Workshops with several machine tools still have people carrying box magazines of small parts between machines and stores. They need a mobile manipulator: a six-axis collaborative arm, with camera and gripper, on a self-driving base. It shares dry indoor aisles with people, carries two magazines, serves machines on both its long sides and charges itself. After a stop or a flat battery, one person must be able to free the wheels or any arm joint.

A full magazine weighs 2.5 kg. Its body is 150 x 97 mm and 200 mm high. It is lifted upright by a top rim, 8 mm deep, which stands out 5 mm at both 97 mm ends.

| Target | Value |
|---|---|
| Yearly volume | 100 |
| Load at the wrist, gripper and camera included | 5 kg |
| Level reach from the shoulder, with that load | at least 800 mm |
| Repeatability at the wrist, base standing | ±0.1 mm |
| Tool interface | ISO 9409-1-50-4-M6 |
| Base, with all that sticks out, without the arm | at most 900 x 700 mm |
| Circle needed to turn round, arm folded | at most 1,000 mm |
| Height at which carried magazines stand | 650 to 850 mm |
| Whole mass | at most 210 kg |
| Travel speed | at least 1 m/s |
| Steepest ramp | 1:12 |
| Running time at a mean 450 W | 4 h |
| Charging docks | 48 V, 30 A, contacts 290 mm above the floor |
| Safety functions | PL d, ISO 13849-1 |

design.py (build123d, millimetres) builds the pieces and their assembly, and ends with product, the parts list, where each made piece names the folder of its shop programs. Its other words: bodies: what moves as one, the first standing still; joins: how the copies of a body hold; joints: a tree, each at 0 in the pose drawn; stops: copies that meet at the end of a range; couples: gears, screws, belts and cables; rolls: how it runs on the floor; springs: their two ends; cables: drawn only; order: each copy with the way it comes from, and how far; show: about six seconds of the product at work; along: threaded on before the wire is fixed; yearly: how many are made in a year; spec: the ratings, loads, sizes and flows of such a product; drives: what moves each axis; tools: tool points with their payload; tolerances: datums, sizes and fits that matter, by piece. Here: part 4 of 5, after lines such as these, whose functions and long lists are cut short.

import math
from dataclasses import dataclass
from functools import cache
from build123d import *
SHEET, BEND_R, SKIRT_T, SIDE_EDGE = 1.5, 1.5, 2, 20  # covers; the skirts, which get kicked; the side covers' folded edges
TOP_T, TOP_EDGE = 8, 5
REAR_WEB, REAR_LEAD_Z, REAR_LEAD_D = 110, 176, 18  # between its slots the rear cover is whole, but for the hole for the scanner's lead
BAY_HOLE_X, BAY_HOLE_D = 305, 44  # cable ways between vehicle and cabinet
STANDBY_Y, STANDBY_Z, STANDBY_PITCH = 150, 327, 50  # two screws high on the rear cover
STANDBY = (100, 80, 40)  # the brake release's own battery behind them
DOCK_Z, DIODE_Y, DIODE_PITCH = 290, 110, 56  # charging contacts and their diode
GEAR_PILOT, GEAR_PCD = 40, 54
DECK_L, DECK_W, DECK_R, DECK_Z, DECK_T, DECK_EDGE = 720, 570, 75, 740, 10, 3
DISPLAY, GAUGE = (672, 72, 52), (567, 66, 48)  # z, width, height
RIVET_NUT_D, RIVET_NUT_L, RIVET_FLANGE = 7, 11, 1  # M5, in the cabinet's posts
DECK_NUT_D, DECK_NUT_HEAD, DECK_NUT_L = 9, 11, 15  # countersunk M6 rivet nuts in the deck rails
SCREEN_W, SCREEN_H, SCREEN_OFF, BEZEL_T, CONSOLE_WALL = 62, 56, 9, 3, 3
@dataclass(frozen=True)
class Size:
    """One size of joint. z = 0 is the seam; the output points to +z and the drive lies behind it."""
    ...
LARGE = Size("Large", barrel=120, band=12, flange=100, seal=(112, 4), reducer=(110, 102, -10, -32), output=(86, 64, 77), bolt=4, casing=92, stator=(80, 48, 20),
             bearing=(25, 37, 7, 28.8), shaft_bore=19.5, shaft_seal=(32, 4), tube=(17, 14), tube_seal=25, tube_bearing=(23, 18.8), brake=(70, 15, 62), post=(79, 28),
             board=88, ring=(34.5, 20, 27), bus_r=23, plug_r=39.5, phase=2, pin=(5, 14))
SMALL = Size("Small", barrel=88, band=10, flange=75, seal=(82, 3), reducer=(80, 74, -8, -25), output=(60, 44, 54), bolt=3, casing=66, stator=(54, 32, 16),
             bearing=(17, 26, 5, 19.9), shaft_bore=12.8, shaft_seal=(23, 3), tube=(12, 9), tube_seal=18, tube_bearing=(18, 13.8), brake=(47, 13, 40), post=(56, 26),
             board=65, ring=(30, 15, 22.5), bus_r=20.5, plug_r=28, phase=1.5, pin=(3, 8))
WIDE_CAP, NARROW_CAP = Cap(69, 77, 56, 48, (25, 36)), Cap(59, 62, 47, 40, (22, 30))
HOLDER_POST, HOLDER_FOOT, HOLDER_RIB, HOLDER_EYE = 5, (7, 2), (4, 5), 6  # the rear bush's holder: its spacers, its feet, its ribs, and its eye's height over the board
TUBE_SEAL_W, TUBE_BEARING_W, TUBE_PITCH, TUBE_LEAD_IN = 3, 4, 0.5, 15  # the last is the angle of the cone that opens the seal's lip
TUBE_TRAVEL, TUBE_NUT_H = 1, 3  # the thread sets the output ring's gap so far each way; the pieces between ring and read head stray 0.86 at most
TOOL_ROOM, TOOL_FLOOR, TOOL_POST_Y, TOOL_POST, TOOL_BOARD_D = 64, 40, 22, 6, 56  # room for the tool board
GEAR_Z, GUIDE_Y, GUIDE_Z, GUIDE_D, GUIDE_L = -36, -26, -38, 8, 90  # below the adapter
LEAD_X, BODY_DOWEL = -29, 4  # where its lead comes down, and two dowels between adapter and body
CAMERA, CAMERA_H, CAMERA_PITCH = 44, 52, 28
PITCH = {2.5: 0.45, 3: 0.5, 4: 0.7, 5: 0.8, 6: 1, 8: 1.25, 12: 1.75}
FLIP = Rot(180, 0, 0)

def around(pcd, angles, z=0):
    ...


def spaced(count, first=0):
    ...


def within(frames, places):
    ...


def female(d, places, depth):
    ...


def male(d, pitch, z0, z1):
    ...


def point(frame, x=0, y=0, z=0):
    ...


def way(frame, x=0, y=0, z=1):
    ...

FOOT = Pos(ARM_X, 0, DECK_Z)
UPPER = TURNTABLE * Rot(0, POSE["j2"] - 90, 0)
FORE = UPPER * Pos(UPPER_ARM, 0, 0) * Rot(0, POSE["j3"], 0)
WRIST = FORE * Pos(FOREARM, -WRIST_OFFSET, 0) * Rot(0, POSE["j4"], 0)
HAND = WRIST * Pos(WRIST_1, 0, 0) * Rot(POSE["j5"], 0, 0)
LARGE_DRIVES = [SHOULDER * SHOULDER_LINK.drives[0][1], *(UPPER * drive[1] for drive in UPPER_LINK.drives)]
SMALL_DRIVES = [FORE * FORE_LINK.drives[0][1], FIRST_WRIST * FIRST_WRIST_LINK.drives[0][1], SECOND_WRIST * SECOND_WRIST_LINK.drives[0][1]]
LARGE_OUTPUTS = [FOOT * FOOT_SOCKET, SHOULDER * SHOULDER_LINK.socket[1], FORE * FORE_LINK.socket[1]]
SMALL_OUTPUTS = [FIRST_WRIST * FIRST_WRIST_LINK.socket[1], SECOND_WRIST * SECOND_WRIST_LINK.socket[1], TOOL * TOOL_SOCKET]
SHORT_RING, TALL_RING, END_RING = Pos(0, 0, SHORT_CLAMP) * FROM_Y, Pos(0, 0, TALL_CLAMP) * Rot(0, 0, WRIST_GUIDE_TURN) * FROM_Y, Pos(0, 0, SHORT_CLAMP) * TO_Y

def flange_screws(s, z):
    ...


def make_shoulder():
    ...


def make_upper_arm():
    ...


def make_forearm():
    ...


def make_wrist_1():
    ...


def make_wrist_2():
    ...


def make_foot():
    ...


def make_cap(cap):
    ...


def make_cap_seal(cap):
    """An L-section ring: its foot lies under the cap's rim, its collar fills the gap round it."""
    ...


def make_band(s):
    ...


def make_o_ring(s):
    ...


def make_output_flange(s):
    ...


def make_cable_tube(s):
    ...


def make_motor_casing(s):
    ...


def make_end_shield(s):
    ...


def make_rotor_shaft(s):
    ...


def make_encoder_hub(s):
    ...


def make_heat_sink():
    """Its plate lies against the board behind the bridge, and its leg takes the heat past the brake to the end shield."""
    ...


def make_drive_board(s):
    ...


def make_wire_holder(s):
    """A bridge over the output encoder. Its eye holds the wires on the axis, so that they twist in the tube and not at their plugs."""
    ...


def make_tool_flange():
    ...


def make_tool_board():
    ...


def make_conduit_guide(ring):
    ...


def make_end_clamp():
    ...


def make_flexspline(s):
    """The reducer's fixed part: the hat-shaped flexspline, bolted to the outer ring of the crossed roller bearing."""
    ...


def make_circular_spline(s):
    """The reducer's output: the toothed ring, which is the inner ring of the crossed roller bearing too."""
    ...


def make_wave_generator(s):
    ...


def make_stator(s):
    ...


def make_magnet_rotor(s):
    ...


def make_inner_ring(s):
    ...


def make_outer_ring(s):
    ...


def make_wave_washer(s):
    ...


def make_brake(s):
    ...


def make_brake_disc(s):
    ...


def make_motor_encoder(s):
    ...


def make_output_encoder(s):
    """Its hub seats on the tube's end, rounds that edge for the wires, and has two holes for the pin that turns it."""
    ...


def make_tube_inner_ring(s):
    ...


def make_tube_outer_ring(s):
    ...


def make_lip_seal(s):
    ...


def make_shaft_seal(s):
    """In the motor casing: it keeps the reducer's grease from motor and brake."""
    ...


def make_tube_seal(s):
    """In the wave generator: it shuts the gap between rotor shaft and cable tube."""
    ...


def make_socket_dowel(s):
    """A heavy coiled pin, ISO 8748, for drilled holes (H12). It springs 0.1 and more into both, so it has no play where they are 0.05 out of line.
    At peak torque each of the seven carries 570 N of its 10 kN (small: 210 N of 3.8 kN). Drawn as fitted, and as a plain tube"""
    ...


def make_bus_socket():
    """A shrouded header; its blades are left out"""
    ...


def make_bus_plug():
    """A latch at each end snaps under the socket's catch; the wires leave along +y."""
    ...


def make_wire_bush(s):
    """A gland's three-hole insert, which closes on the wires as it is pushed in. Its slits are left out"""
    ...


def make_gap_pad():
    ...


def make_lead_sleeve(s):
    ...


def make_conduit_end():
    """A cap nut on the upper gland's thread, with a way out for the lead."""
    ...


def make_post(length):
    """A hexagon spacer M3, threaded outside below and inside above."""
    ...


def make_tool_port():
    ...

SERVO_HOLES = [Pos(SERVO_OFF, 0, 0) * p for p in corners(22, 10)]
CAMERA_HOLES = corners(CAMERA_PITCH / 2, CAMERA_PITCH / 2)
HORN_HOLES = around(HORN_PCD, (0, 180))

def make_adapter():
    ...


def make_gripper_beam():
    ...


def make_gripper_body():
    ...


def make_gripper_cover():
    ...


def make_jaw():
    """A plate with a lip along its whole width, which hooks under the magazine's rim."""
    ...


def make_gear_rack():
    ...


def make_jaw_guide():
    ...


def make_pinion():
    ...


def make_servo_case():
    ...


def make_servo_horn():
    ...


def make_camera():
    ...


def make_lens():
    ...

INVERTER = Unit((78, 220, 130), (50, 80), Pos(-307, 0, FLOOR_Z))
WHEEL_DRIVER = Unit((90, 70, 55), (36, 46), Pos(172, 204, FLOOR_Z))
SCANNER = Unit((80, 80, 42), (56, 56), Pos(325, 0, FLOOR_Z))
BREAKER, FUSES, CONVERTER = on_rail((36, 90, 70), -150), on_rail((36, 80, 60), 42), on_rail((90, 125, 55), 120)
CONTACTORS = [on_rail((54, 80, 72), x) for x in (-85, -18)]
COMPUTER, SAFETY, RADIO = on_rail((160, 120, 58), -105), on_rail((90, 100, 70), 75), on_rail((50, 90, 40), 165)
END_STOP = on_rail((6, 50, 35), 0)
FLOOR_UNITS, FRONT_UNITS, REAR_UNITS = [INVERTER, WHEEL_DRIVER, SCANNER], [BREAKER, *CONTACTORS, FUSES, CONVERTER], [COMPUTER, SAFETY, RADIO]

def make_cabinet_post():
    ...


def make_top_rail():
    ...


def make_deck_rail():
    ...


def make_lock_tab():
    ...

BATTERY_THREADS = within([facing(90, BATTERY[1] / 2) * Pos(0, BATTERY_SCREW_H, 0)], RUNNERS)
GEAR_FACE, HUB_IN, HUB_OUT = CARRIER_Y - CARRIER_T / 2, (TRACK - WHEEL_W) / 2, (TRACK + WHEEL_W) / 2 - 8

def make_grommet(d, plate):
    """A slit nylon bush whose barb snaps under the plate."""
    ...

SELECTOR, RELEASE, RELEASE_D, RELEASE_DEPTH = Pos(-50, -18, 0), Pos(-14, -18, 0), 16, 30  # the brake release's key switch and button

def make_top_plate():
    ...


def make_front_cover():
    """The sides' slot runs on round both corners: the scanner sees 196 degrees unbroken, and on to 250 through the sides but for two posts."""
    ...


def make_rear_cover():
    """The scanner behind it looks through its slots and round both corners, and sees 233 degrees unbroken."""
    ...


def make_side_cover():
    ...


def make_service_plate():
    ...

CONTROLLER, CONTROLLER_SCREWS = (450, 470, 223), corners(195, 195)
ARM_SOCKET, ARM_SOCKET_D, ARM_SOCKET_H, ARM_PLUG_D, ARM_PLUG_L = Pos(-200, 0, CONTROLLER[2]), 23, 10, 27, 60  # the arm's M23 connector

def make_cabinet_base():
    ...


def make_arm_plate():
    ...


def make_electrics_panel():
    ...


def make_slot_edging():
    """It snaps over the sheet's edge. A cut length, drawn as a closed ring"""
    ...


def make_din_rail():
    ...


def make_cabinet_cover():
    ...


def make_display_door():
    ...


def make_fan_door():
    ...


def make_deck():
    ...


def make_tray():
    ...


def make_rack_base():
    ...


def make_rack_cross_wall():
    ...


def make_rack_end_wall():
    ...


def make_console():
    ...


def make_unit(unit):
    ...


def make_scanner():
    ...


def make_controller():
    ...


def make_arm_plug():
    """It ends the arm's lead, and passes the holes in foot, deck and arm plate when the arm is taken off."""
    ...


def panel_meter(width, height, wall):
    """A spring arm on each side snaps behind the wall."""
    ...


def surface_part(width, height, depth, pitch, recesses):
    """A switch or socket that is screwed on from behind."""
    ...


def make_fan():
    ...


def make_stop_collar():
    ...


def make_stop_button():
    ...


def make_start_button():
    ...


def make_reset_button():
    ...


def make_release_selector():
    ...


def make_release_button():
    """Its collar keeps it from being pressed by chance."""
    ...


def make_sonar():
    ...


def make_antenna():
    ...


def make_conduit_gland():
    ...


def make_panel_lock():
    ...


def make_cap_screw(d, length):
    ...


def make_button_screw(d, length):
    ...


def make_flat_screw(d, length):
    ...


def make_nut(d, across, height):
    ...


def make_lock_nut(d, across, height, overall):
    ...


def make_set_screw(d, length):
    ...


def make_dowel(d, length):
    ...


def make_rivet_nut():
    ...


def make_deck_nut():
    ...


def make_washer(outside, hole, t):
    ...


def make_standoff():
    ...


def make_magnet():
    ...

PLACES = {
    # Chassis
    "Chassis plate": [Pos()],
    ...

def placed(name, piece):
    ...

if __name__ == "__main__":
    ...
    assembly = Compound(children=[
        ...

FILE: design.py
        *placed("Bracket screw", make_button_screw(5, 12)),  # Bracket screw
        *placed("Rear scanner", make_scanner()),  # Rear scanner
        *placed("Rear scanner screw", make_button_screw(4, 12)),  # Rear scanner screw
        *placed("Top plate", make_top_plate()),  # Top plate
        *placed("Front cover", make_front_cover()),  # Front cover
        *placed("Strip screw", make_button_screw(5, 16)),  # Strip screw
        *placed("Strip nut", make_lock_nut(5, 8, 4.7, 6.2)),  # Strip nut
        *placed("Rear cover", make_rear_cover()),  # Rear cover
        *placed("Scanner grommet", make_grommet(REAR_LEAD_D, SHEET)),  # Scanner grommet
        *placed("Side cover", make_side_cover()),  # Side cover
        *placed("Side screw", make_button_screw(5, 10)),  # Side screw
        *placed("Hood screw", make_button_screw(5, 8)),  # Hood screw
        *placed("Service standoff", make_standoff()),  # Service standoff
        *placed("Service plate", make_service_plate()),  # Service plate
        *placed("Service screw", make_button_screw(3, 8)),  # Service screw
        *placed("Isolator", surface_part(60, 56, 9, 48, [(0, 10, 38, 6)])),  # Isolator
        *placed("Socket strip", surface_part(128, 26, 9, 112, [(-32, 24, 14, -6), (2, 24, 14, -6), (34, 16, 13, -6)])),  # Socket strip
        *placed("Release selector", make_release_selector()),  # Release selector
        *placed("Release button", make_release_button()),  # Release button
        *placed("Release nut", make_nut(RELEASE_D, 19, 3)),  # Release nut
        *placed("Standby battery", surface_part(*STANDBY, STANDBY_PITCH, [])),  # Standby battery
        *placed("Standby screw", make_button_screw(4, 8)),  # Standby screw
        *placed("Dock contacts", surface_part(130, 50, 12, 110, [(-26, 36, 30, 2), (26, 36, 30, 2)])),  # Dock contacts
        *placed("Dock diode", surface_part(70, 45, 22, DIODE_PITCH, [])),  # Dock diode
        *placed("Diode screw", make_button_screw(4, 8)),  # Diode screw
        *placed("Fitting screw", make_button_screw(4, 8)),  # Fitting screw
        *placed("Sonar", make_sonar()),  # Sonar
        *placed("Sonar nut", make_nut(18, 24, 4)),  # Sonar nut
        *placed("Cabinet base", make_cabinet_base()),  # Cabinet base
        *placed("Cabinet post", make_cabinet_post()),  # Cabinet post
        *placed("Top rail", make_top_rail()),  # Top rail
        *placed("Deck rail", make_deck_rail()),  # Deck rail
        *placed("Arm plate", make_arm_plate()),  # Arm plate
        *placed("Lock tab", make_lock_tab()),  # Lock tab
        *placed("Tie washer", make_washer(16, 8.4, 1.6)),  # Tie washer
        *placed("Tie bolt", make_cap_screw(8, 25)),  # Tie bolt
        *placed("Tie dowel", make_dowel(8, 24)),  # Tie dowel
        *placed("Bay grommet", make_grommet(BAY_HOLE_D, TOP_T)),  # Bay grommet
        *placed("Door magnet", make_magnet()),  # Door magnet
        *placed("Corner magnet", make_magnet()),  # Corner magnet
        *placed("Arm controller", make_controller()),  # Arm controller
        *placed("Controller screw", make_button_screw(6, 12)),  # Controller screw
        *placed("Electrics panel", make_electrics_panel()),  # Electrics panel
        *placed("Slot edging", make_slot_edging()),  # Slot edging
        *placed("DIN rail", make_din_rail()),  # DIN rail
        *placed("Rail screw", make_button_screw(4, 10)),  # Rail screw
        *placed("Rail nut", make_lock_nut(4, 7, 3.2, 5)),  # Rail nut
        *placed("Panel screw", make_button_screw(5, 12)),  # Panel screw
        *placed("Rivet nut", make_rivet_nut()),  # Rivet nut
        *placed("Breaker", make_unit(BREAKER)),  # Breaker
        *placed("Contactor", make_unit(CONTACTORS[0])),  # Contactor
        *placed("Fuse holder", make_unit(FUSES)),  # Fuse holder
        *placed("Converter", make_unit(CONVERTER)),  # Converter
        *placed("Computer", make_unit(COMPUTER)),  # Computer
        *placed("Safety controller", make_unit(SAFETY)),  # Safety controller
        *placed("Radio", make_unit(RADIO)),  # Radio
        *placed("End bracket", make_unit(END_STOP)),  # End bracket
        *placed("Cabinet cover", make_cabinet_cover()),  # Cabinet cover
        *placed("Display door", make_display_door()),  # Display door
        *placed("Fan door", make_fan_door()),  # Fan door
        *placed("Panel lock", make_panel_lock()),  # Panel lock
        *placed("Status display", panel_meter(*DISPLAY[1:], SHEET)),  # Status display
        *placed("Battery gauge", panel_meter(*GAUGE[1:], SHEET)),  # Battery gauge
        *placed("Fan", make_fan()),  # Fan
        *placed("Fan screw", make_button_screw(4, 35)),  # Fan screw
        *placed("Fan nut", make_lock_nut(4, 7, 3.2, 5)),  # Fan nut
        *placed("Deck", make_deck()),  # Deck
        *placed("Deck screw", make_flat_screw(6, 20)),  # Deck screw
        *placed("Deck nut", make_deck_nut()),  # Deck nut
        *placed("Tray", make_tray()),  # Tray
        *placed("Tray screw", make_flat_screw(5, 14)),  # Tray screw
        *placed("Rack base", make_rack_base()),  # Rack base
        *placed("Rack cross wall", make_rack_cross_wall()),  # Rack cross wall
        *placed("Rack end wall", make_rack_end_wall()),  # Rack end wall
        *placed("Wall screw", make_flat_screw(4, 16)),  # Wall screw
        *placed("Rack screw", make_flat_screw(4, 10)),  # Rack screw
        *placed("Stop collar", make_stop_collar()),  # Stop collar
        *placed("Stop button", make_stop_button()),  # Stop button
        *placed("Stop nut", make_nut(22, 28, 6)),  # Stop nut

        *placed("Antenna", make_antenna()),  # Antenna
        *placed("Antenna nut", make_nut(16, 22, 5)),  # Antenna nut
        *placed("Conduit gland", make_conduit_gland()),  # Conduit gland
        *placed("Gland nut", make_nut(28, 34, 6)),  # Gland nut
        *placed("Console", make_console()),  # Console
        *placed("Console screw", make_button_screw(4, 12)),  # Console screw
        *placed("Touch screen", panel_meter(SCREEN_W, SCREEN_H, 2 * CONSOLE_WALL - BEZEL_T)),  # Touch screen
        *placed("Start button", make_start_button()),  # Start button
        *placed("Reset button", make_reset_button()),  # Reset button
        *placed("Button nut", make_nut(12, 14, 2.5)),  # Button nut
        *placed("Foot", make_foot()),  # Foot
        *placed("Foot dowel", make_dowel(6, 16)),  # Foot dowel
        *placed("Foot bolt", make_cap_screw(8, 30)),  # Foot bolt
        *placed("Shoulder", make_shoulder()),  # Shoulder
        *placed("Upper arm", make_upper_arm()),  # Upper arm
        *placed("Forearm", make_forearm()),  # Forearm
        *placed("Wrist 1", make_wrist_1()),  # Wrist 1
        *placed("Wrist 2", make_wrist_2()),  # Wrist 2
        *placed("Wide cap", make_cap(WIDE_CAP)),  # Wide cap
        *placed("Shoulder cap", make_cap(NARROW_CAP)),  # Shoulder cap
        *placed("Narrow cap", make_cap(NARROW_CAP)),  # Narrow cap
        *placed("Wide cap seal", make_cap_seal(WIDE_CAP)),  # Wide cap seal
        *placed("Shoulder cap seal", make_cap_seal(NARROW_CAP)),  # Shoulder cap seal
        *placed("Narrow cap seal", make_cap_seal(NARROW_CAP)),  # Narrow cap seal
        *placed("Cap screw", make_flat_screw(3, 10)),  # Cap screw
        *placed("Short clamp", make_conduit_guide(SHORT_RING)),  # Short clamp
        *placed("Tall clamp", make_conduit_guide(TALL_RING)),  # Tall clamp
        *placed("End clamp", make_end_clamp()),  # End clamp
        *placed("Clamp screw", make_button_screw(4, 10)),  # Clamp screw
        *placed("Conduit end", make_conduit_end()),  # Conduit end
        *placed("Large motor casing", make_motor_casing(LARGE)),  # Large motor casing
        *placed("Large end shield", make_end_shield(LARGE)),  # Large end shield
        *placed("Large rotor shaft", make_rotor_shaft(LARGE)),  # Large rotor shaft
        *placed("Large encoder hub", make_encoder_hub(LARGE)),  # Large encoder hub
        *placed("Large output flange", make_output_flange(LARGE)),  # Large output flange
        *placed("Large cable tube", make_cable_tube(LARGE)),  # Large cable tube
        *placed("Large drive board", make_drive_board(LARGE)),  # Large drive board
        *placed("Large wire holder", make_wire_holder(LARGE)),  # Large wire holder
        *placed("Large band", make_band(LARGE)),  # Large band
        *placed("Large flexspline", make_flexspline(LARGE)),  # Large flexspline
        *placed("Large circular spline", make_circular_spline(LARGE)),  # Large circular spline
        *placed("Large wave generator", make_wave_generator(LARGE)),  # Large wave generator
        *placed("Large stator", make_stator(LARGE)),  # Large stator
        *placed("Large magnet rotor", make_magnet_rotor(LARGE)),  # Large magnet rotor
        *placed("Large bearing inner ring", make_inner_ring(LARGE)),  # Large bearing inner ring
        *placed("Large bearing outer ring", make_outer_ring(LARGE)),  # Large bearing outer ring
        *placed("Large wave washer", make_wave_washer(LARGE)),  # Large wave washer
        *placed("Large brake", make_brake(LARGE)),  # Large brake
        *placed("Large brake disc", make_brake_disc(LARGE)),  # Large brake disc
        *placed("Large motor encoder", make_motor_encoder(LARGE)),  # Large motor encoder
        *placed("Large output encoder", make_output_encoder(LARGE)),  # Large output encoder
        *placed("Large lip seal", make_lip_seal(LARGE)),  # Large lip seal
        *placed("Large shaft seal", make_shaft_seal(LARGE)),  # Large shaft seal
        *placed("Large tube seal", make_tube_seal(LARGE)),  # Large tube seal
        *placed("Large tube bearing inner ring", make_tube_inner_ring(LARGE)),  # Large tube bearing inner ring
        *placed("Large tube bearing outer ring", make_tube_outer_ring(LARGE)),  # Large tube bearing outer ring
        *placed("Large O-ring", make_o_ring(LARGE)),  # Large O-ring
        *placed("Large lead sleeve", make_lead_sleeve(LARGE)),  # Large lead sleeve
        *placed("Large board post", make_post(LARGE.post[1])),  # Large board post
        *placed("Large holder post", make_post(HOLDER_POST)),  # Large holder post
        *placed("Large holder grommet", make_wire_bush(LARGE)),  # Large holder grommet
        *placed("Large tube grommet", make_wire_bush(LARGE)),  # Large tube grommet
        *placed("Large tube nut", make_nut(LARGE.tube_nose, 19, TUBE_NUT_H)),  # Large tube nut
        *placed("Large reducer screw", make_cap_screw(4, 35)),  # Large reducer screw
        *placed("Large flange screw", make_cap_screw(4, 16)),  # Large flange screw
        *placed("Large socket screw", make_flat_screw(4, 16)),  # Large socket screw
        *placed("Large shield screw", make_cap_screw(3, 16)),  # Large shield screw
        *placed("Large brake screw", make_button_screw(3, 20)),  # Large brake screw
        *placed("Large board screw", make_button_screw(3, 6)),  # Large board screw
        *placed("Large reducer dowel", make_dowel(3, 14)),  # Large reducer dowel
        *placed("Large socket dowel", make_socket_dowel(LARGE)),  # Large socket dowel
        *placed("Large hub screw", make_set_screw(3, 6)),  # Large hub screw
        *placed("Heat sink", make_heat_sink()),  # Heat sink
        *placed("Gap pad", make_gap_pad()),  # Gap pad
        *placed("Sink screw", make_cap_screw(3, 25)),  # Sink screw
        *placed("Small motor casing", make_motor_casing(SMALL)),  # Small motor casing
        *placed("Small end shield", make_end_shield(SMALL)),  # Small end shield
        *placed("Small rotor shaft", make_rotor_shaft(SMALL)),  # Small rotor shaft
        *placed("Small encoder hub", make_encoder_hub(SMALL)),  # Small encoder hub
        *placed("Small output flange", make_output_flange(SMALL)),  # Small output flange
        *placed("Small cable tube", make_cable_tube(SMALL)),  # Small cable tube
        *placed("Small drive board", make_drive_board(SMALL)),  # Small drive board
        *placed("Small wire holder", make_wire_holder(SMALL)),  # Small wire holder
        *placed("Small band", make_band(SMALL)),  # Small band
        *placed("Small flexspline", make_flexspline(SMALL)),  # Small flexspline
        *placed("Small circular spline", make_circular_spline(SMALL)),  # Small circular spline
        *placed("Small wave generator", make_wave_generator(SMALL)),  # Small wave generator
        *placed("Small stator", make_stator(SMALL)),  # Small stator
        *placed("Small magnet rotor", make_magnet_rotor(SMALL)),  # Small magnet rotor
        *placed("Small bearing inner ring", make_inner_ring(SMALL)),  # Small bearing inner ring
        *placed("Small bearing outer ring", make_outer_ring(SMALL)),  # Small bearing outer ring
        *placed("Small wave washer", make_wave_washer(SMALL)),  # Small wave washer
        *placed("Small brake", make_brake(SMALL)),  # Small brake
        *placed("Small brake disc", make_brake_disc(SMALL)),  # Small brake disc
        *placed("Small motor encoder", make_motor_encoder(SMALL)),  # Small motor encoder
        *placed("Small output encoder", make_output_encoder(SMALL)),  # Small output encoder
        *placed("Small lip seal", make_lip_seal(SMALL)),  # Small lip seal
        *placed("Small shaft seal", make_shaft_seal(SMALL)),  # Small shaft seal
        *placed("Small tube seal", make_tube_seal(SMALL)),  # Small tube seal
        *placed("Small tube bearing inner ring", make_tube_inner_ring(SMALL)),  # Small tube bearing inner ring
        *placed("Small tube bearing outer ring", make_tube_outer_ring(SMALL)),  # Small tube bearing outer ring
        *placed("Small O-ring", make_o_ring(SMALL)),  # Small O-ring
        *placed("Small lead sleeve", make_lead_sleeve(SMALL)),  # Small lead sleeve
        *placed("Small board post", make_post(SMALL.post[1])),  # Small board post
        *placed("Small holder post", make_post(HOLDER_POST)),  # Small holder post
        *placed("Small holder grommet", make_wire_bush(SMALL)),  # Small holder grommet
        *placed("Small tube grommet", make_wire_bush(SMALL)),  # Small tube grommet
        *placed("Small tube nut", make_nut(SMALL.tube_nose, 14, TUBE_NUT_H)),  # Small tube nut
        *placed("Small reducer screw", make_cap_screw(3, 30)),  # Small reducer screw
        *placed("Small flange screw", make_cap_screw(3, 12)),  # Small flange screw
        *placed("Small socket screw", make_flat_screw(3, 10)),  # Small socket screw
        *placed("Small shield screw", make_cap_screw(3, 12)),  # Small shield screw
        *placed("Small brake screw", make_button_screw(3, 20)),  # Small brake screw
        *placed("Small board screw", make_button_screw(3, 6)),  # Small board screw
        *placed("Small reducer dowel", make_dowel(3, 14)),  # Small reducer dowel
        *placed("Small socket dowel", make_socket_dowel(SMALL)),  # Small socket dowel
        *placed("Small hub screw", make_set_screw(3, 6)),  # Small hub screw
        *placed("Bus socket", make_bus_socket()),  # Bus socket
        *placed("Bus plug", make_bus_plug()),  # Bus plug
        *placed("Arm plug", make_arm_plug()),  # Arm plug
        *placed("Tool flange", make_tool_flange()),  # Tool flange
        *placed("Tool board", make_tool_board()),  # Tool board
        *placed("Tool post", make_post(TOOL_POST)),  # Tool post
        *placed("Tool board screw", make_button_screw(3, 6)),  # Tool board screw
        *placed("Tool port", make_tool_port()),  # Tool port
        *placed("Tool dowel", make_dowel(6, 12)),  # Tool dowel
        *placed("Adapter", make_adapter()),  # Adapter
        *placed("Adapter screw", make_cap_screw(6, 16)),  # Adapter screw
        *placed("Gripper beam", make_gripper_beam()),  # Gripper beam
        *placed("Gripper body", make_gripper_body()),  # Gripper body
        *placed("Gripper cover", make_gripper_cover()),  # Gripper cover
        *placed("Jaw", make_jaw()),  # Jaw
        *placed("Gear rack", make_gear_rack()),  # Gear rack
        *placed("Jaw guide", make_jaw_guide()),  # Jaw guide
        *placed("Pinion", make_pinion()),  # Pinion
        *placed("Gripper servo", make_servo_case()),  # Gripper servo
        *placed("Gripper servo horn", make_servo_horn()),  # Gripper servo horn
        *placed("Servo screw", make_cap_screw(2.5, 12)),  # Servo screw
        *placed("Pinion screw", make_cap_screw(2.5, 12)),  # Pinion screw
        *placed("Gripper screw", make_button_screw(4, 25)),  # Gripper screw
        *placed("Gripper dowel", make_dowel(BODY_DOWEL, 20)),  # Gripper dowel
        *placed("Cover screw", make_button_screw(3, 6)),  # Cover screw
        *placed("Jaw screw", make_flat_screw(4, 16)),  # Jaw screw
        *placed("Jaw stop", make_cap_screw(4, 6)),  # Jaw stop
        *placed("Camera", make_camera()),  # Camera
        *placed("Lens", make_lens()),  # Lens
        *placed("Camera screw", make_cap_screw(3, 14)),  # Camera screw
    ])

# ================================================================ the product
S235, DC01, GALVANISED, ALLOY_STEEL, STAINLESS = "mild steel S235", "steel DC01", "galvanised steel DX51D", "alloy steel 42CrMo4", "stainless steel 303"
ALU, HARD_ALU, SOFT_ALU, A356 = "aluminium 6061-T6", "aluminium 7075-T6", "aluminium 5052-H32", "aluminium A356"
WHITE, GREY, BLACK, ORANGE, GRAPHITE = "#e4e4e2 paint", "#cfcfcd paint", "black paint", "#f0571a paint", "#2b2c2b paint"
ANODISED, BLACK_ANODISED, GUNMETAL, ZINC, TYRE = "aluminium", "#121212 aluminium", "#39393b aluminium", "zinc steel", "dark grey rubber"


def made(folder, material, finish, **more):
    return dict(folder=folder, material=material, finish=finish, **more)


def bought(name, finish=None, grams=None, threads=None, material=None):
    return {key: value for key, value in dict(bought=name, finish=finish, grams=grams, threads=threads, material=material).items() if value}


def unit_threads(unit):
    return female(4, within(unit.holes, [FLIP]), 10)


def surface_threads(pitch, depth):
    return female(4, [Pos(x * pitch / 2, 0, 0) * FLIP for x in (-1, 1)], depth)


def nut_thread(d, pitch, height, z=0):
    return [{**male(d, pitch, z, z + height)[0], "male": False}]


def tube_thread(s, outside):
    start, end = s.tube_thread
    return male(s.tube_nose, TUBE_PITCH, s.tube_tip, s.tube_run_out) if outside else nut_thread(s.tube_nose, TUBE_PITCH, end - start, start)


def post_threads(length):
    return male(3, PITCH[3], 0, -6) + female(3, [Pos(0, 0, length)], min(length - 0.6, 7))


PIECES = {
    # Chassis
    "Chassis plate": made("chassis_plate", S235, BLACK),
    "Chassis post": made("chassis_post", S235, BLACK),
    "Chassis cross rail": made("chassis_cross_rail", S235, BLACK),
    "Chassis long rail": made("chassis_long_rail", S235, BLACK),
    "Battery runner": made("battery_runner", S235, BLACK),
    "Battery stop": made("battery_stop", S235, BLACK),
    "Post pad": made("post_pad", S235, BLACK),
    "Skirt tab": made("skirt_tab", S235, BLACK),
    "Cover boss": made("cover_boss", S235, BLACK),
    "Bumper bar": made("bumper_bar", S235, BLACK),
    # Running gear
    "Castor guard": made("castor_guard", SOFT_ALU, GREY),
    "Castor stem": bought("swivel castor 80 mm, polyurethane, M12 stem, 100 kg", ZINC, 190, male(12, 1.75, 24, 0)),
    "Castor fork": bought("swivel castor 80 mm, polyurethane, M12 stem, 100 kg", ZINC, 330),
    "Castor wheel": bought("swivel castor 80 mm, polyurethane, M12 stem, 100 kg", TYRE, 200),
    "Castor nut": bought("ISO7040 M12"),
    "Pivot fork": made("pivot_fork", ALU, ANODISED),
    "Bush": bought("oil-filled sintered bronze bush 16 x 20 x 15", "bronze", 12),
    "Fork screw": bought("ISO10642 M6x16"),
    "Wheel carrier": made("wheel_carrier", ALU, ANODISED),
    "Pivot pin": made("pivot_pin", STAINLESS, "stainless steel"),
    "Pivot screw": bought("ISO4026 M6x8"),
    "Spring seat": made("spring_seat", ALU, ANODISED),
    "Seat screw": bought("ISO7380 M5x16"),
    "Wheel spring": made("wheel_spring", "spring steel", "blackened steel"),
    "Wheel motor": bought("servo gear motor 48 V 400 W, planetary gearbox 20:1, with brake, encoder and a second, sin/cos safety encoder (PL d)", BLACK, 2700, female(5, around(GEAR_PCD, spaced(4, 45), GEAR_FACE), 12)),
    "Wheel shaft": bought("servo gear motor 48 V 400 W, planetary gearbox 20:1, with brake, encoder and a second, sin/cos safety encoder (PL d)", "steel", 350, female(6, [Pos(0, 0, HUB_OUT - 0.5)], 18)),
    "Gear screw": bought("ISO4762 M5x35"),
    "Drive wheel": bought("drive wheel 150 x 45, polyurethane on aluminium, bore 20 H7 with keyway", TYRE, 290),
    "Wheel hub": bought("drive wheel 150 x 45, polyurethane on aluminium, bore 20 H7 with keyway", ANODISED, 760),
    "Axle washer": bought("shaft end washer 6.6 x 30 x 3", ZINC, 16),
    "Axle screw": bought("ISO4762 M6x16"),
    # Electrics of the vehicle
    "Battery": bought("lithium iron phosphate battery 48 V 50 Ah with protection, thermistor, coulomb counter, CAN port, 80 A fuse and a one-way charge port with 40 A fuse", "#27435f paint", 25000,
                      female(6, BATTERY_THREADS, 14)),
    "Battery washer": bought("heavy washer DIN 7349 M6, 17 x 6.4 x 3", "zinc steel", 4.6),
    "Battery screw": bought("ISO4762 M6x20"),
    "Inverter": bought("sine inverter 48 V to 230 V 1000 W with 6 A output fuse and 30 mA residual current breaker", ANODISED, 3000, unit_threads(INVERTER)),
    "Wheel driver": bought("two-axis servo driver 48 V 2 x 30 A peak, safe torque off, brake outputs with a separate release input, braking resistor", BLACK, 600, unit_threads(WHEEL_DRIVER)),
    "Scanner": bought("safety laser scanner 24 V 4 W, 275 degrees, PL d, with switched fields and measured data by Ethernet", "black plastic", 670, unit_threads(SCANNER)),
    "Floor screw": bought("ISO7380 M4x12"),
    "Grommet": bought("snap-in nylon grommet for a 28 mm hole in 5 mm plate", "black plastic", 2, material="PA6"),
    "Earth lug": bought("ring terminal M4 with toothed washer", "tin", 2),
    "Earth screw": bought("ISO4762 M4x6"),
    # Covers of the vehicle
    "Skirt": made("skirt", DC01, WHITE),
    "Skirt stud": bought("STUD M5x14", WHITE),
    "Skirt nut": bought("ISO7040 M5"),
    "Apron": made("apron", DC01, WHITE),
    "Apron screw": bought("ISO7380 M5x8"),
    "Scanner bracket": made("scanner_bracket", SOFT_ALU, BLACK),
    "Bracket screw": bought("ISO7380 M5x12"),
    "Rear scanner": bought("safety laser scanner 24 V 4 W, 275 degrees, PL d, with switched fields", "black plastic", 670, unit_threads(SCANNER)),
    "Rear scanner screw": bought("ISO7380 M4x12"),
    "Top plate": made("top_plate", ALU, WHITE),
    "Front cover": made("front_cover", DC01, WHITE),
    "Strip screw": bought("ISO7380 M5x16", WHITE),
    "Strip nut": bought("ISO7040 M5"),
    "Rear cover": made("rear_cover", DC01, WHITE),
    "Scanner grommet": bought("snap-in nylon grommet for an 18 mm hole in 1.5 mm sheet", "black plastic", 1, material="PA6"),
    "Side cover": made("side_cover", DC01, WHITE),
    "Side screw": bought("ISO7380 M5x10", WHITE),
    "Hood screw": bought("ISO7380 M5x8"),
    "Service standoff": bought("STANDOFF M3x10", WHITE),
    "Service plate": made("service_plate", DC01, GREY),
    "Service screw": bought("ISO7380 M3x8"),
    "Isolator": bought("battery isolator switch 48 V 100 A", "#d9c21e plastic", 120, surface_threads(48, 8)),
    "Socket strip": bought("service sockets: charger 48 V 20 A, pendant with its bridging plug, Ethernet", "black plastic", 90, surface_threads(112, 8)),
    "Release selector": bought("key switch 16 mm, eight positions, 60 V 2 A", "nickel", 35, male(RELEASE_D, 1, 0, -RELEASE_DEPTH)),
    "Release button": bought("momentary push button 16 mm, 60 V 2 A", "nickel", 18, male(RELEASE_D, 1, 0, -RELEASE_DEPTH)),
    "Release nut": bought("lock nut M16x1", "nickel", 3, nut_thread(RELEASE_D, 1, 3)),
    "Standby battery": bought("NiMH standby battery 48 V 0.8 Ah with its charger and 2 A fuse", "grey plastic", 650, surface_threads(STANDBY_PITCH, STANDBY[2] - 1)),
    "Standby screw": bought("ISO7380 M4x8", WHITE),
    "Dock contacts": bought("two-pole charging contact block 48 V 30 A", "black plastic", 180, surface_threads(110, 11)),
    "Dock diode": bought("ideal diode module 80 V 40 A", BLACK_ANODISED, 110, surface_threads(DIODE_PITCH, 21)),
    "Diode screw": bought("ISO7380 M4x8"),
    "Fitting screw": bought("ISO7380 M4x8"),
    "Sonar": bought("ultrasonic sensor M18, 24 V", "grey plastic", 25, male(18, 1, 0, -24)),
    "Sonar nut": bought("lock nut M18x1", "nickel", 7, nut_thread(18, 1, 4)),
    # Cabinet
    "Cabinet base": made("cabinet_base", S235, ORANGE),
    "Cabinet post": made("cabinet_post", S235, ORANGE),
    "Top rail": made("top_rail", S235, ORANGE),
    "Deck rail": made("deck_rail", S235, ORANGE),
    "Arm plate": made("arm_plate", S235, ORANGE),
    "Lock tab": made("lock_tab", S235, ORANGE),
    "Tie washer": bought("ISO7089 M8"),
    "Tie bolt": bought("ISO4762 M8x25"),
    "Tie dowel": bought("ISO2338 8x24"),
    "Bay grommet": bought("snap-in nylon grommet for a 44 mm hole in 8 mm plate", "black plastic", 5, material="PA6"),
    "Door magnet": bought("MAGNET 20x10"),
    "Corner magnet": bought("MAGNET 20x10"),
    "Arm controller": bought("robot controller 230 V 1 kW, 48 V output, braking shunt, two-channel stop inputs, pendant port, brake release input", "dark grey paint", 17600,
                             female(6, within(CONTROLLER_SCREWS, [FLIP]), 12) + [{"male": True, "d": ARM_SOCKET_D, "pitch": 1, "from": point(ARM_SOCKET, 0, 0, ARM_SOCKET_H), "to": point(ARM_SOCKET)}]),
    "Controller screw": bought("ISO7380 M6x12"),
    "Electrics panel": made("electrics_panel", GALVANISED, ZINC),
    "Slot edging": bought("snap-on nylon grommet edging for 2 mm sheet", "black plastic", 6, material="PA6"),
    "DIN rail": bought("top-hat rail TH 35-7.5, 440 long", ZINC, 150),
    "Rail screw": bought("ISO7380 M4x10"),
    "Rail nut": bought("ISO10511 M4"),
    "Panel screw": bought("ISO7380 M5x12"),
    "Rivet nut": bought("steel rivet nut M5, flat head", ZINC, 2, female(5, [Pos()], RIVET_FLANGE + RIVET_NUT_L)),
    "Breaker": bought("circuit breaker 2-pole 50 A 60 V DC", "light grey plastic", 260),
    "Contactor": bought("safety contactor 48 V 80 A, coil 24 V", "grey plastic", 450),
    "Fuse holder": bought("two-way fuse holder 10 x 38, with 10 A and 1 A DC fuses", "light grey plastic", 130),
    "Converter": bought("DC converter 48 V to 24 V 240 W, current-limited", ANODISED, 600),
    "Computer": bought("fanless industrial computer 24 V 45 W, with CAN and fused 24 V outputs", ANODISED, 1400),
    "Safety controller": bought("safety controller 24 V 5 W, PL d, with speed and direction monitor for two sin/cos encoders", "yellow plastic", 350),
    "Radio": bought("wireless LAN client 24 V 4 W", "grey plastic", 200),
    "End bracket": bought("end bracket for 35 mm rail", "grey plastic", 6),
    "Cabinet cover": made("cabinet_cover", DC01, WHITE),
    "Display door": made("display_door", DC01, WHITE),
    "Fan door": made("fan_door", DC01, WHITE),
    "Panel lock": bought("slotted panel screw M5x8, head 18", "nickel", 7, male(5, 0.8, 0, -8)),
    "Status display": bought("status display 24 V 1 W, snap-in", "black plastic", 70, material="ABS"),
    "Battery gauge": bought("state-of-charge display 24 V 1 W, CAN, snap-in", "#161a4a plastic", 55, material="ABS"),
    "Fan": bought("fan 80 x 25, 24 V 2 W", "black plastic", 85),
    "Fan screw": bought("ISO7380 M4x35"),
    "Fan nut": bought("ISO10511 M4"),
    # Deck
    "Deck": made("deck", ALU, ORANGE),
    "Deck screw": bought("ISO10642 M6x20"),
    "Deck nut": bought("steel rivet nut M6, countersunk head", ZINC, 4, female(6, [Pos()], DECK_NUT_L)),
    "Tray": made("tray", ALU, ORANGE),
    "Tray screw": bought("ISO10642 M5x14"),
    "Rack base": made("rack_base", ALU, BLACK_ANODISED),
    "Rack cross wall": made("rack_cross_wall", ALU, BLACK_ANODISED),
    "Rack end wall": made("rack_end_wall", ALU, BLACK_ANODISED),
    "Wall screw": bought("ISO10642 M4x16"),
    "Rack screw": bought("ISO10642 M4x10"),
    "Stop collar": bought("emergency stop button 22 mm, two break contacts, 24 V", "#f2c40f plastic", 50, male(22, 1.5, 0, -12)),
    "Stop button": bought("emergency stop button 22 mm, two break contacts, 24 V", "#d0141a plastic", 15),
    "Stop nut": bought("lock nut M22x1.5", "black plastic", 4, nut_thread(22, 1.5, 6)),
    "Antenna": bought("wireless LAN puck antenna 2.4 and 5 GHz, M16 stud, with coaxial lead", "black plastic", 60, male(16, 1.5, 0, -DECK_T - 10)),
    "Antenna nut": bought("lock nut M16x1.5", "nickel", 6, nut_thread(16, 1.5, 5)),
    "Conduit gland": bought("conduit fitting M28x1.5 for 28 mm corrugated conduit, swivelling", "black plastic", 18, male(28, 1.5, 0, -DECK_T - 8)),
    "Gland nut": bought("lock nut M28x1.5", "black plastic", 5, nut_thread(28, 1.5, 6)),
    "Console": made("console", "PA12", "black plastic"),
    "Console screw": bought("ISO7380 M4x12"),
    "Touch screen": bought("touch screen 2.6 inch, 24 V 1 W, snap-in", "#d8b7a6 plastic", 55, material="ABS"),
    "Start button": bought("illuminated push button 12 mm, 24 V", "#1fae3a plastic", 6, male(12, 0.75, 0, -12)),
    "Reset button": bought("push button 12 mm with an 18 mm head, 24 V", "#1d2a6b plastic", 8, male(12, 0.75, 0, -12)),
    "Button nut": bought("lock nut M12x0.75", "nickel", 1, nut_thread(12, 0.75, 2.5)),
    # Links of the arm
    "Foot": made("foot", ALU, GRAPHITE),
    "Foot dowel": bought("ISO2338 6x16"),
    "Foot bolt": bought("ISO4762 M8x30"),
    "Shoulder": made("shoulder", A356, GRAPHITE),
    "Upper arm": made("upper_arm", A356, GRAPHITE),
    "Forearm": made("forearm", A356, ORANGE),
    "Wrist 1": made("wrist_1", A356, ORANGE),
    "Wrist 2": made("wrist_2", A356, ORANGE),
    "Wide cap": made("wide_cap", ALU, GRAPHITE),
    "Shoulder cap": made("narrow_cap", ALU, GRAPHITE),
    "Narrow cap": made("narrow_cap", ALU, ORANGE),
    "Wide cap seal": bought("L-section silicone seal ring 76 x 63 x 4", "#e2641e rubber", 5, material="silicone"),
    "Shoulder cap seal": bought("L-section silicone seal ring 61 x 54 x 4, black", "black rubber", 2, material="silicone"),
    "Narrow cap seal": bought("L-section silicone seal ring 61 x 54 x 4, orange", "#e2641e rubber", 2, material="silicone"),
    "Cap screw": bought("countersunk sealing screw M3x10, O-ring under its head", "blackened steel", 1, male(3, 0.5, -2, -10)),
    "Short clamp": made("short_clamp", "PA12", "black plastic"),
    "Tall clamp": made("tall_clamp", "PA12", "black plastic"),
    "End clamp": made("end_clamp", "PA12", "black plastic"),
    "Clamp screw": bought("ISO7380 M4x10"),
    "Conduit end": bought("gland cap nut M28x1.5 with a bush for a 4 mm lead", "black plastic", 5, nut_thread(28, 1.5, 8)),
    # Large joints
    "Large motor casing": made("large_motor_casing", ALU, ANODISED),
    "Large end shield": made("large_end_shield", ALU, ANODISED),
    "Large rotor shaft": made("large_rotor_shaft", ALLOY_STEEL, "steel"),
    "Large encoder hub": made("large_encoder_hub", ALU, ANODISED),
    "Large output flange": made("large_output_flange", HARD_ALU, BLACK_ANODISED, threads=tube_thread(LARGE, False)),
    "Large cable tube": made("large_cable_tube", STAINLESS, "stainless steel", threads=tube_thread(LARGE, True)),
    "Large drive board": made("large_drive_board", "FR4", "green"),
    "Large wire holder": made("large_wire_holder", "PA12", "black plastic"),
    "Large band": made("large_band", "rubber EPDM", "black rubber"),
    "Large flexspline": bought("strain wave reducer size 25, 101:1, hat type with crossed roller bearing", "steel", 640),
    "Large circular spline": bought("strain wave reducer size 25, 101:1, hat type with crossed roller bearing", "steel", 480, female(4, flange_screws(LARGE, LARGE.flange_back), 13)),
    "Large wave generator": bought("strain wave reducer size 25, 101:1, hat type with crossed roller bearing", "steel", 190),
    "Large stator": bought("frameless motor 80 x 20, 48 V 530 W, 1.7 N m", "copper", 480),
    "Large magnet rotor": bought("frameless motor 80 x 20, 48 V 530 W, 1.7 N m", "nickel", 160),
    "Large bearing inner ring": bought("BEARING 6805"),
    "Large bearing outer ring": bought("BEARING 6805"),
    "Large wave washer": bought("wave spring washer for bearing 6805, free height 2", "blackened steel", 1),
    "Large brake": bought("spring brake 70 mm, 48 V 8 W, 2 N m", ZINC, 230),
    "Large brake disc": bought("spring brake 70 mm, 48 V 8 W, 2 N m", "blackened steel", 40),
    "Large motor encoder": bought("magnetic nonius ring 34.5 mm, 32 and 31 pole pairs, steel-backed", "dark grey plastic", 6),
    "Large output encoder": bought("magnetic nonius ring 34.5 mm, 32 and 31 pole pairs, on a steel hub", "dark grey plastic", 18),
    "Large lip seal": bought("rotary lip seal 100 x 112 x 4", "black rubber", 8, material="rubber NBR"),
    "Large shaft seal": bought("rotary lip seal 25 x 32 x 4", "black rubber", 2, material="rubber NBR"),
    "Large tube seal": bought("rotary lip seal 17 x 25 x 3", "black rubber", 1, material="rubber NBR"),
    "Large tube bearing inner ring": bought("thin-section ball bearing 6703-2RS, 17 x 23 x 4", "steel", 1.5),
    "Large tube bearing outer ring": bought("thin-section ball bearing 6703-2RS, 17 x 23 x 4", "steel", 2.5),
    "Large O-ring": bought("ORING 97x1.5"),
    "Large lead sleeve": bought("silicone glass-fibre sleeving", "white plastic", 0.2),
    "Large board post": bought("hexagon spacer M3 x 28, male and female", "brass", 4, post_threads(LARGE.post[1])),
    "Large holder post": bought("hexagon spacer M3 x 5, male and female", "brass", 1, post_threads(HOLDER_POST)),
    "Large holder grommet": bought("slit rubber grommet for a 14 mm bore, three holes of 2.2", "black rubber", 0.5, material="rubber NBR"),
    "Large tube grommet": bought("slit rubber grommet for a 14 mm bore, three holes of 2.2", "black rubber", 0.5, material="rubber NBR"),
    "Large tube nut": bought("lock nut M16x0.5", "nickel", 3, nut_thread(LARGE.tube_nose, TUBE_PITCH, TUBE_NUT_H)),
    "Large reducer screw": bought("ISO4762 M4x35"),
    "Large flange screw": bought("ISO4762 M4x16"),
    "Large socket screw": bought("ISO10642 M4x16"),
    "Large shield screw": bought("ISO4762 M3x16"),
    "Large brake screw": bought("ISO7380 M3x20"),
    "Large board screw": bought("ISO7380 M3x6"),
    "Large reducer dowel": bought("ISO2338 3x14"),
    "Large socket dowel": bought("coiled spring pin ISO 8748 5 x 14", "blackened steel", 1.6),
    "Large hub screw": bought("ISO4026 M3x6"),
    "Heat sink": made("heat_sink", ALU, ANODISED),
    "Gap pad": bought("self-adhesive thermal gap pad 32 x 14 x 1, 3 W/mK, insulating", "light blue rubber", 1, material="silicone"),
    "Sink screw": bought("ISO4762 M3x25"),
    # Small joints
    "Small motor casing": made("small_motor_casing", ALU, ANODISED),
    "Small end shield": made("small_end_shield", ALU, ANODISED),
    "Small rotor shaft": made("small_rotor_shaft", ALLOY_STEEL, "steel"),
    "Small encoder hub": made("small_encoder_hub", ALU, ANODISED),
    "Small output flange": made("small_output_flange", HARD_ALU, BLACK_ANODISED, threads=tube_thread(SMALL, False)),
    "Small cable tube": made("small_cable_tube", STAINLESS, "stainless steel", threads=tube_thread(SMALL, True)),
    "Small drive board": made("small_drive_board", "FR4", "green"),
    "Small wire holder": made("small_wire_holder", "PA12", "black plastic"),
    "Small band": made("small_band", "rubber EPDM", "black rubber"),
    "Small flexspline": bought("strain wave reducer size 17, 101:1, hat type with crossed roller bearing", "steel", 290),
    "Small circular spline": bought("strain wave reducer size 17, 101:1, hat type with crossed roller bearing", "steel", 180, female(3, flange_screws(SMALL, SMALL.flange_back), 10)),
    "Small wave generator": bought("strain wave reducer size 17, 101:1, hat type with crossed roller bearing", "steel", 60),
    "Small stator": bought("frameless motor 54 x 16, 48 V 140 W, 0.45 N m", "copper", 180),
    "Small magnet rotor": bought("frameless motor 54 x 16, 48 V 140 W, 0.45 N m", "nickel", 52),
    "Small bearing inner ring": bought("BEARING 6803"),
    "Small bearing outer ring": bought("BEARING 6803"),
    "Small wave washer": bought("wave spring washer for bearing 6803, free height 2", "blackened steel", 1),
    "Small brake": bought("spring brake 47 mm, 48 V 5 W, 0.5 N m", ZINC, 90),
    "Small brake disc": bought("spring brake 47 mm, 48 V 5 W, 0.5 N m", "blackened steel", 18),
    "Small motor encoder": bought("magnetic nonius ring 30 mm, 32 and 31 pole pairs, steel-backed", "dark grey plastic", 5),
    "Small output encoder": bought("magnetic nonius ring 30 mm, 32 and 31 pole pairs, on a steel hub", "dark grey plastic", 15),
    "Small lip seal": bought("rotary lip seal 75 x 82 x 3", "black rubber", 4, material="rubber NBR"),
    "Small shaft seal": bought("rotary lip seal 17 x 23 x 3", "black rubber", 1, material="rubber NBR"),
    "Small tube seal": bought("rotary lip seal 12 x 18 x 3", "black rubber", 1, material="rubber NBR"),
    "Small tube bearing inner ring": bought("thin-section ball bearing 6701-2RS, 12 x 18 x 4", "steel", 1),
    "Small tube bearing outer ring": bought("thin-section ball bearing 6701-2RS, 12 x 18 x 4", "steel", 2),
    "Small O-ring": bought("ORING 72x1.5"),
    "Small lead sleeve": bought("silicone glass-fibre sleeving", "white plastic", 0.2),
    "Small board post": bought("hexagon spacer M3 x 26, male and female", "brass", 4, post_threads(SMALL.post[1])),
    "Small holder post": bought("hexagon spacer M3 x 5, male and female", "brass", 1, post_threads(HOLDER_POST)),
    "Small holder grommet": bought("slit rubber grommet for a 9 mm bore, three holes of 2.2", "black rubber", 0.2, material="rubber NBR"),
    "Small tube grommet": bought("slit rubber grommet for a 9 mm bore, three holes of 2.2", "black rubber", 0.2, material="rubber NBR"),
    "Small tube nut": bought("lock nut M11x0.5", "nickel", 2, nut_thread(SMALL.tube_nose, TUBE_PITCH, TUBE_NUT_H)),
    "Small reducer screw": bought("ISO4762 M3x30"),
    "Small flange screw": bought("ISO4762 M3x12"),
    "Small socket screw": bought("ISO10642 M3x10"),
    "Small shield screw": bought("ISO4762 M3x12"),
    "Small brake screw": bought("ISO7380 M3x20"),
    "Small board screw": bought("ISO7380 M3x6"),
    "Small reducer dowel": bought("ISO2338 3x14"),
    "Small socket dowel": bought("coiled spring pin ISO 8748 3 x 8", "blackened steel", 0.3),
    "Small hub screw": bought("ISO4026 M3x6"),
    # The bus's connectors
    "Bus socket": bought("two-pole power connector 60 V 30 A, 5 mm pitch: shrouded and keyed board header", "black plastic", 1, material="PA6"),
    "Bus plug": bought("two-pole power connector 60 V 30 A, 5 mm pitch: latching angled plug with crimp contacts", "white plastic", 1.5, material="PA6"),
    "Arm plug": bought("M23 hybrid cable plug, keyed, 2 x 30 A and a data pair", "nickel", 90, nut_thread(ARM_SOCKET_D, 1, ARM_SOCKET_H)),
    # Tool
    "Tool flange": made("tool_flange", ALU, ANODISED),
    "Tool board": made("tool_board", "FR4", "green"),
    "Tool post": bought("hexagon spacer M3 x 6, male and female", "brass", 1, post_threads(TOOL_POST)),
    "Tool board screw": bought("ISO7380 M3x6"),
    "Tool port": bought("M8 panel socket, 24 V 1.5 A a pin", "nickel", 5, male(8, 1, 0, -8)),
    "Tool dowel": bought("ISO2338 6x12"),
    "Adapter": made("adapter", ALU, ANODISED),
    "Adapter screw": bought("ISO4762 M6x16"),
    "Gripper beam": made("gripper_beam", ALU, GUNMETAL),
    "Gripper body": made("gripper_body", ALU, GUNMETAL),
    "Gripper cover": made("gripper_cover", ALU, GUNMETAL),
    "Jaw": made("jaw", ALU, BLACK_ANODISED),
    "Gear rack": made("gear_rack", "steel C45", "blackened steel"),
    "Jaw guide": made("jaw_guide", STAINLESS, "stainless steel"),
    "Pinion": made("pinion", "brass C360", "brass"),
    "Gripper servo": bought("servo actuator 24 V with self-locking worm gear, 3.3 N m stall, 30 rpm", "black plastic", 130, female(2.5, SERVO_HOLES, 6)),
    "Gripper servo horn": bought("servo actuator 24 V with self-locking worm gear, 3.3 N m stall, 30 rpm", ANODISED, 10, female(2.5, [Pos(0, 0, GEAR_Z) * p * FLIP for p in HORN_HOLES], 6)),
    "Servo screw": bought("ISO4762 M2.5x12"),
    "Pinion screw": bought("ISO4762 M2.5x12"),
    "Gripper screw": bought("ISO7380 M4x25"),
    "Gripper dowel": bought("ISO2338 4x20"),
    "Cover screw": bought("ISO7380 M3x6"),
    "Jaw screw": bought("ISO10642 M4x16"),
    "Jaw stop": bought("ISO4762 M4x6"),
    "Camera": bought("smart camera 24 V 5 W, C mount", "#6b651f paint", 220, female(3, CAMERA_HOLES, 8) + nut_thread(25.4, 0.794, 10, -CAMERA_H)),
    "Lens": bought("C-mount lens with ring light", "black plastic", 70, male(25.4, 0.794, -CAMERA_H, 4 - CAMERA_H)),
    "Camera screw": bought("ISO4762 M3x14"),
}


def every(*names):
    return [f"{name}-{k + 1}" for name in names for k in range(len(PLACES[name]))]


def share(k, parts, *names):
    """The k-th of so many equal shares of the copies of each name."""
    return [copy for name in names for copy in every(name)[k * len(PLACES[name]) // parts:(k + 1) * len(PLACES[name]) // parts]]


def place_of(copy):
    name, number = copy.rsplit("-", 1)
    return PLACES[name][int(number) - 1]


def pairs(firsts, seconds, how):
    """Joins each of the first to its share of the second."""
    return [[a, seconds[k * len(seconds) // len(firsts)], how] for k, a in enumerate(firsts)]


def nearest(firsts, name, how):
    """Joins each of the first to the nearest copy of that name."""
    return [[a, min(every(name), key=lambda b: (place_of(a).position - place_of(b).position).length), how] for a in firsts]


def put(copies, frame=Pos(), travel=60, along=(0, 0, 1)):
    return {"put": copies, "from": way(frame, *along), "travel": travel}


def fit(copies, travel=60, along=(0, 0, 1)):
    """Each copy comes along its own axis; those that come the same way share a step."""
    ways = {}
    for copy in copies:
        ways.setdefault(tuple(round(v, 3) + 0.0 for v in way(place_of(copy), *along)), []).append(copy)
    return [put(some, place_of(some[0]), travel, along) for some in ways.values()]


def group(name, first, *steps):
    return {"group": name, "steps": [{"put": [first]}, *steps]}


BACK = (0, 0, -1)


@dataclass(frozen=True)
class Joint:
    name: str
    size: Size
    k: int  # which of the three of its size
    housing: str  # the casting that holds the drive
    socket: str  # the piece that the output flange sits in
    held: str  # their bodies
    turned: str
    inward: bool  # the output faces the foot
    limit: int
    frame = property(lambda j: (LARGE_DRIVES if j.size is LARGE else SMALL_DRIVES)[j.k])
    output = property(lambda j: (LARGE_OUTPUTS if j.size is LARGE else SMALL_OUTPUTS)[j.k])
    rotor = property(lambda j: f"{j.name} rotor")

    def parts(self, *kinds):
        return share(self.k, 3, *[f"{self.size.name} {kind}" for kind in kinds])

    def cooling(self, *names):
        return share(self.k, 3, *names) if self.size is LARGE else []

    def bus(self, *names):
        return [copy for name in names for copy in every(name)[2 * JOINTS.index(self):][:2]]


JOINTS = [Joint("j1", LARGE, 0, "Shoulder-1", "Foot-1", "shoulder", "vehicle", True, 360),
          Joint("j2", LARGE, 1, "Upper arm-1", "Shoulder-1", "upper arm", "shoulder", True, 360),
          Joint("j3", LARGE, 2, "Upper arm-1", "Forearm-1", "upper arm", "forearm", False, 165),
          Joint("j4", SMALL, 0, "Forearm-1", "Wrist 1-1", "forearm", "wrist 1", False, 360),
          Joint("j5", SMALL, 1, "Wrist 1-1", "Wrist 2-1", "wrist 1", "wrist 2", False, 360),
          Joint("j6", SMALL, 2, "Wrist 2-1", "Tool flange-1", "wrist 2", "tool", False, 360)]
JOINT_AXES = dict(j1=way(FOOT), j2=way(UPPER, 0, 1, 0), j3=way(UPPER, 0, 1, 0), j4=way(FORE, 0, 1, 0), j5=way(WRIST, 1, 0, 0), j6=way(HAND))
FIXED = ("motor casing", "end shield", "drive board", "flexspline", "stator", "bearing outer ring", "wave washer", "brake", "lip seal", "shaft seal", "lead sleeve", "board post",
         "reducer screw", "shield screw", "brake screw", "holder post", "wire holder", "holder grommet", "board screw", "reducer dowel")
OUTPUT = ("output flange", "cable tube", "tube nut", "tube grommet", "tube bearing inner ring", "band", "O-ring", "circular spline", "output encoder", "flange screw", "socket screw", "socket dowel")
ROTOR = ("rotor shaft", "wave generator", "tube seal", "magnet rotor", "bearing inner ring", "brake disc", "encoder hub", "hub screw", "tube bearing outer ring", "motor encoder")
TOOL_BUS_SOCKET, TOOL_BUS_PLUG = every("Bus socket")[-1:], every("Bus plug")[-1:]
CAPS = list(zip(every("Wide cap seal", "Shoulder cap seal", "Narrow cap seal"), every("Wide cap", "Shoulder cap", "Narrow cap")))
LINK_CAPS = {"upper arm": (0, 1), "shoulder": (2,), "forearm": (3, 4), "wrist 1": (5,), "wrist 2": (6,)}

LINK_CLAMPS = {"upper arm": 0, "forearm": 1, "wrist 1": 2, "wrist 2": 3}
WHEELS, CORNERS = ("left", "right"), ("rear right", "rear left", "front right", "front left")
GRIPPER_PARTS = ("Adapter", "Adapter screw", "Gripper beam", "Gripper body", "Gripper cover", "Gripper servo", "Servo screw", "Gripper screw", "Gripper dowel", "Cover screw", "Jaw stop", "Camera", "Lens", "Camera screw")
FRONT_CLIPPED, REAR_CLIPPED = every("Breaker", "Contactor", "Fuse holder", "Converter"), every("Computer", "Safety controller", "Radio")
FRONT_CLIPPED += every("End bracket")[:2 * len(FRONT_UNITS)]
REAR_CLIPPED += every("End bracket")[2 * len(FRONT_UNITS):]

BODIES = {"vehicle": ["Chassis plate-1"], "tool": every("Tool flange", "Tool board", "Tool post", "Tool board screw", "Tool port", "Tool dowel", *GRIPPER_PARTS) + TOOL_BUS_SOCKET + TOOL_BUS_PLUG,
          "pinion": every("Pinion", "Gripper servo horn", "Pinion screw")}
for j in JOINTS:
    BODIES.setdefault(j.held, [j.housing]).extend(j.parts(*FIXED) + j.cooling("Heat sink", "Gap pad", "Sink screw") + j.bus("Bus socket", "Bus plug"))
    BODIES[j.rotor] = j.parts(*ROTOR)
for j in JOINTS:
    BODIES[j.turned] += j.parts(*OUTPUT)
for body, caps in LINK_CAPS.items():
    BODIES[body] += [copy for k in caps for copy in (*CAPS[k], *share(k, len(CAPS), "Cap screw"))]
for body, k in LINK_CLAMPS.items():
    BODIES[body] += [every("Short clamp", "Tall clamp", "End clamp")[k], *share(k, 4, "Clamp screw")]
BODIES["wrist 2"] += ["Conduit gland-2", "Conduit end-1"]
for k, side in enumerate(WHEELS):
    BODIES[f"{side} carrier"] = share(k, 2, "Wheel carrier", "Pivot pin", "Pivot screw", "Wheel motor", "Gear screw") + share(2 * k, 4, "Spring seat", "Seat screw")
    BODIES[f"{side} wheel"] = share(k, 2, "Wheel shaft", "Drive wheel", "Wheel hub", "Axle washer", "Axle screw")
    BODIES[f"jaw {k + 1}"] = share(k, 2, "Jaw", "Gear rack", "Jaw guide", "Jaw screw")
for k, corner in enumerate(CORNERS):
    BODIES[f"{corner} fork"], BODIES[f"{corner} castor"] = share(k, 4, "Castor fork"), share(k, 4, "Castor wheel")

# MIG fillet welds. The pads, the arm plate and the deck rails are drilled after welding, one jig to a frame; then both frames are powder-coated, with threads and earth points masked
# Every screw that has no lock nut goes in with medium threadlocker, but for the earth screws, the battery's and the panel locks; the cable tubes get a wicking grade once they are set
JOINS = (pairs(every("Chassis post", "Chassis cross rail", "Chassis long rail", "Skirt tab", "Bumper bar"), ["Chassis plate-1"], "weld")
         + pairs(every("Post pad"), every("Chassis post"), "weld") + pairs(every("Chassis post"), every("Chassis cross rail")[::-1], "weld")
         + [[a, b, "weld"] for a in every("Battery runner") for b in every("Chassis long rail")] + pairs(every("Battery stop"), every("Battery runner")[::-1], "weld")
         + nearest(every("Tie dowel"), "Post pad", "press") + nearest(every("Corner magnet"), "Lock tab", "glue") + pairs(every("Corner magnet"), every("Display door", "Fan door"), "magnet")
         + pairs(every("Cabinet post", "Lock tab"), ["Cabinet base-1"], "weld") + pairs(every("Cabinet post"), every("Top rail")[::-1] * 2, "weld")
         + [[a, b, "weld"] for a in every("Deck rail", "Arm plate") for b in every("Top rail")]
         + nearest(every("Cover boss"), "Chassis post", "weld") + nearest(every("Rivet nut"), "Cabinet post", "crimp") + pairs(every("Deck nut"), every("Deck rail"), "crimp")
         + [["Grommet-1", "Chassis plate-1", "snap"], ["Scanner grommet-1", "Rear cover-1", "snap"]] + pairs(every("Bay grommet"), ["Top plate-1"], "snap") + pairs(every("Slot edging"), every("Electrics panel"), "snap")
         + pairs(FRONT_CLIPPED, ["DIN rail-1"], "snap") + pairs(REAR_CLIPPED, ["DIN rail-2"], "snap")
         + pairs(every("Bush"), every("Pivot fork"), "press") + pairs(every("Skirt stud"), every("Skirt"), "press") + pairs(every("Service standoff"), ["Rear cover-1"], "press")
         + pairs(every("Door magnet"), every("Top rail"), "glue") + pairs(every("Status display", "Battery gauge"), ["Display door-1"], "snap")
         + pairs(every("Door magnet"), ["Cabinet cover-2", "Fan door-1", "Fan door-1", "Cabinet cover-1", "Cabinet cover-1", "Display door-1", "Display door-1", "Cabinet cover-2"], "magnet")
         + [["Touch screen-1", "Console-1", "snap"]] + pairs(every("Foot dowel"), ["Deck-1"], "press") + pairs(every("Tool dowel", "Gripper dowel"), ["Adapter-1"], "press")
         + pairs(every("Gap pad"), every("Heat sink"), "glue") + pairs(TOOL_BUS_SOCKET, ["Tool board-1"], "solder") + pairs(every("Bus plug"), every("Bus socket"), "snap"))
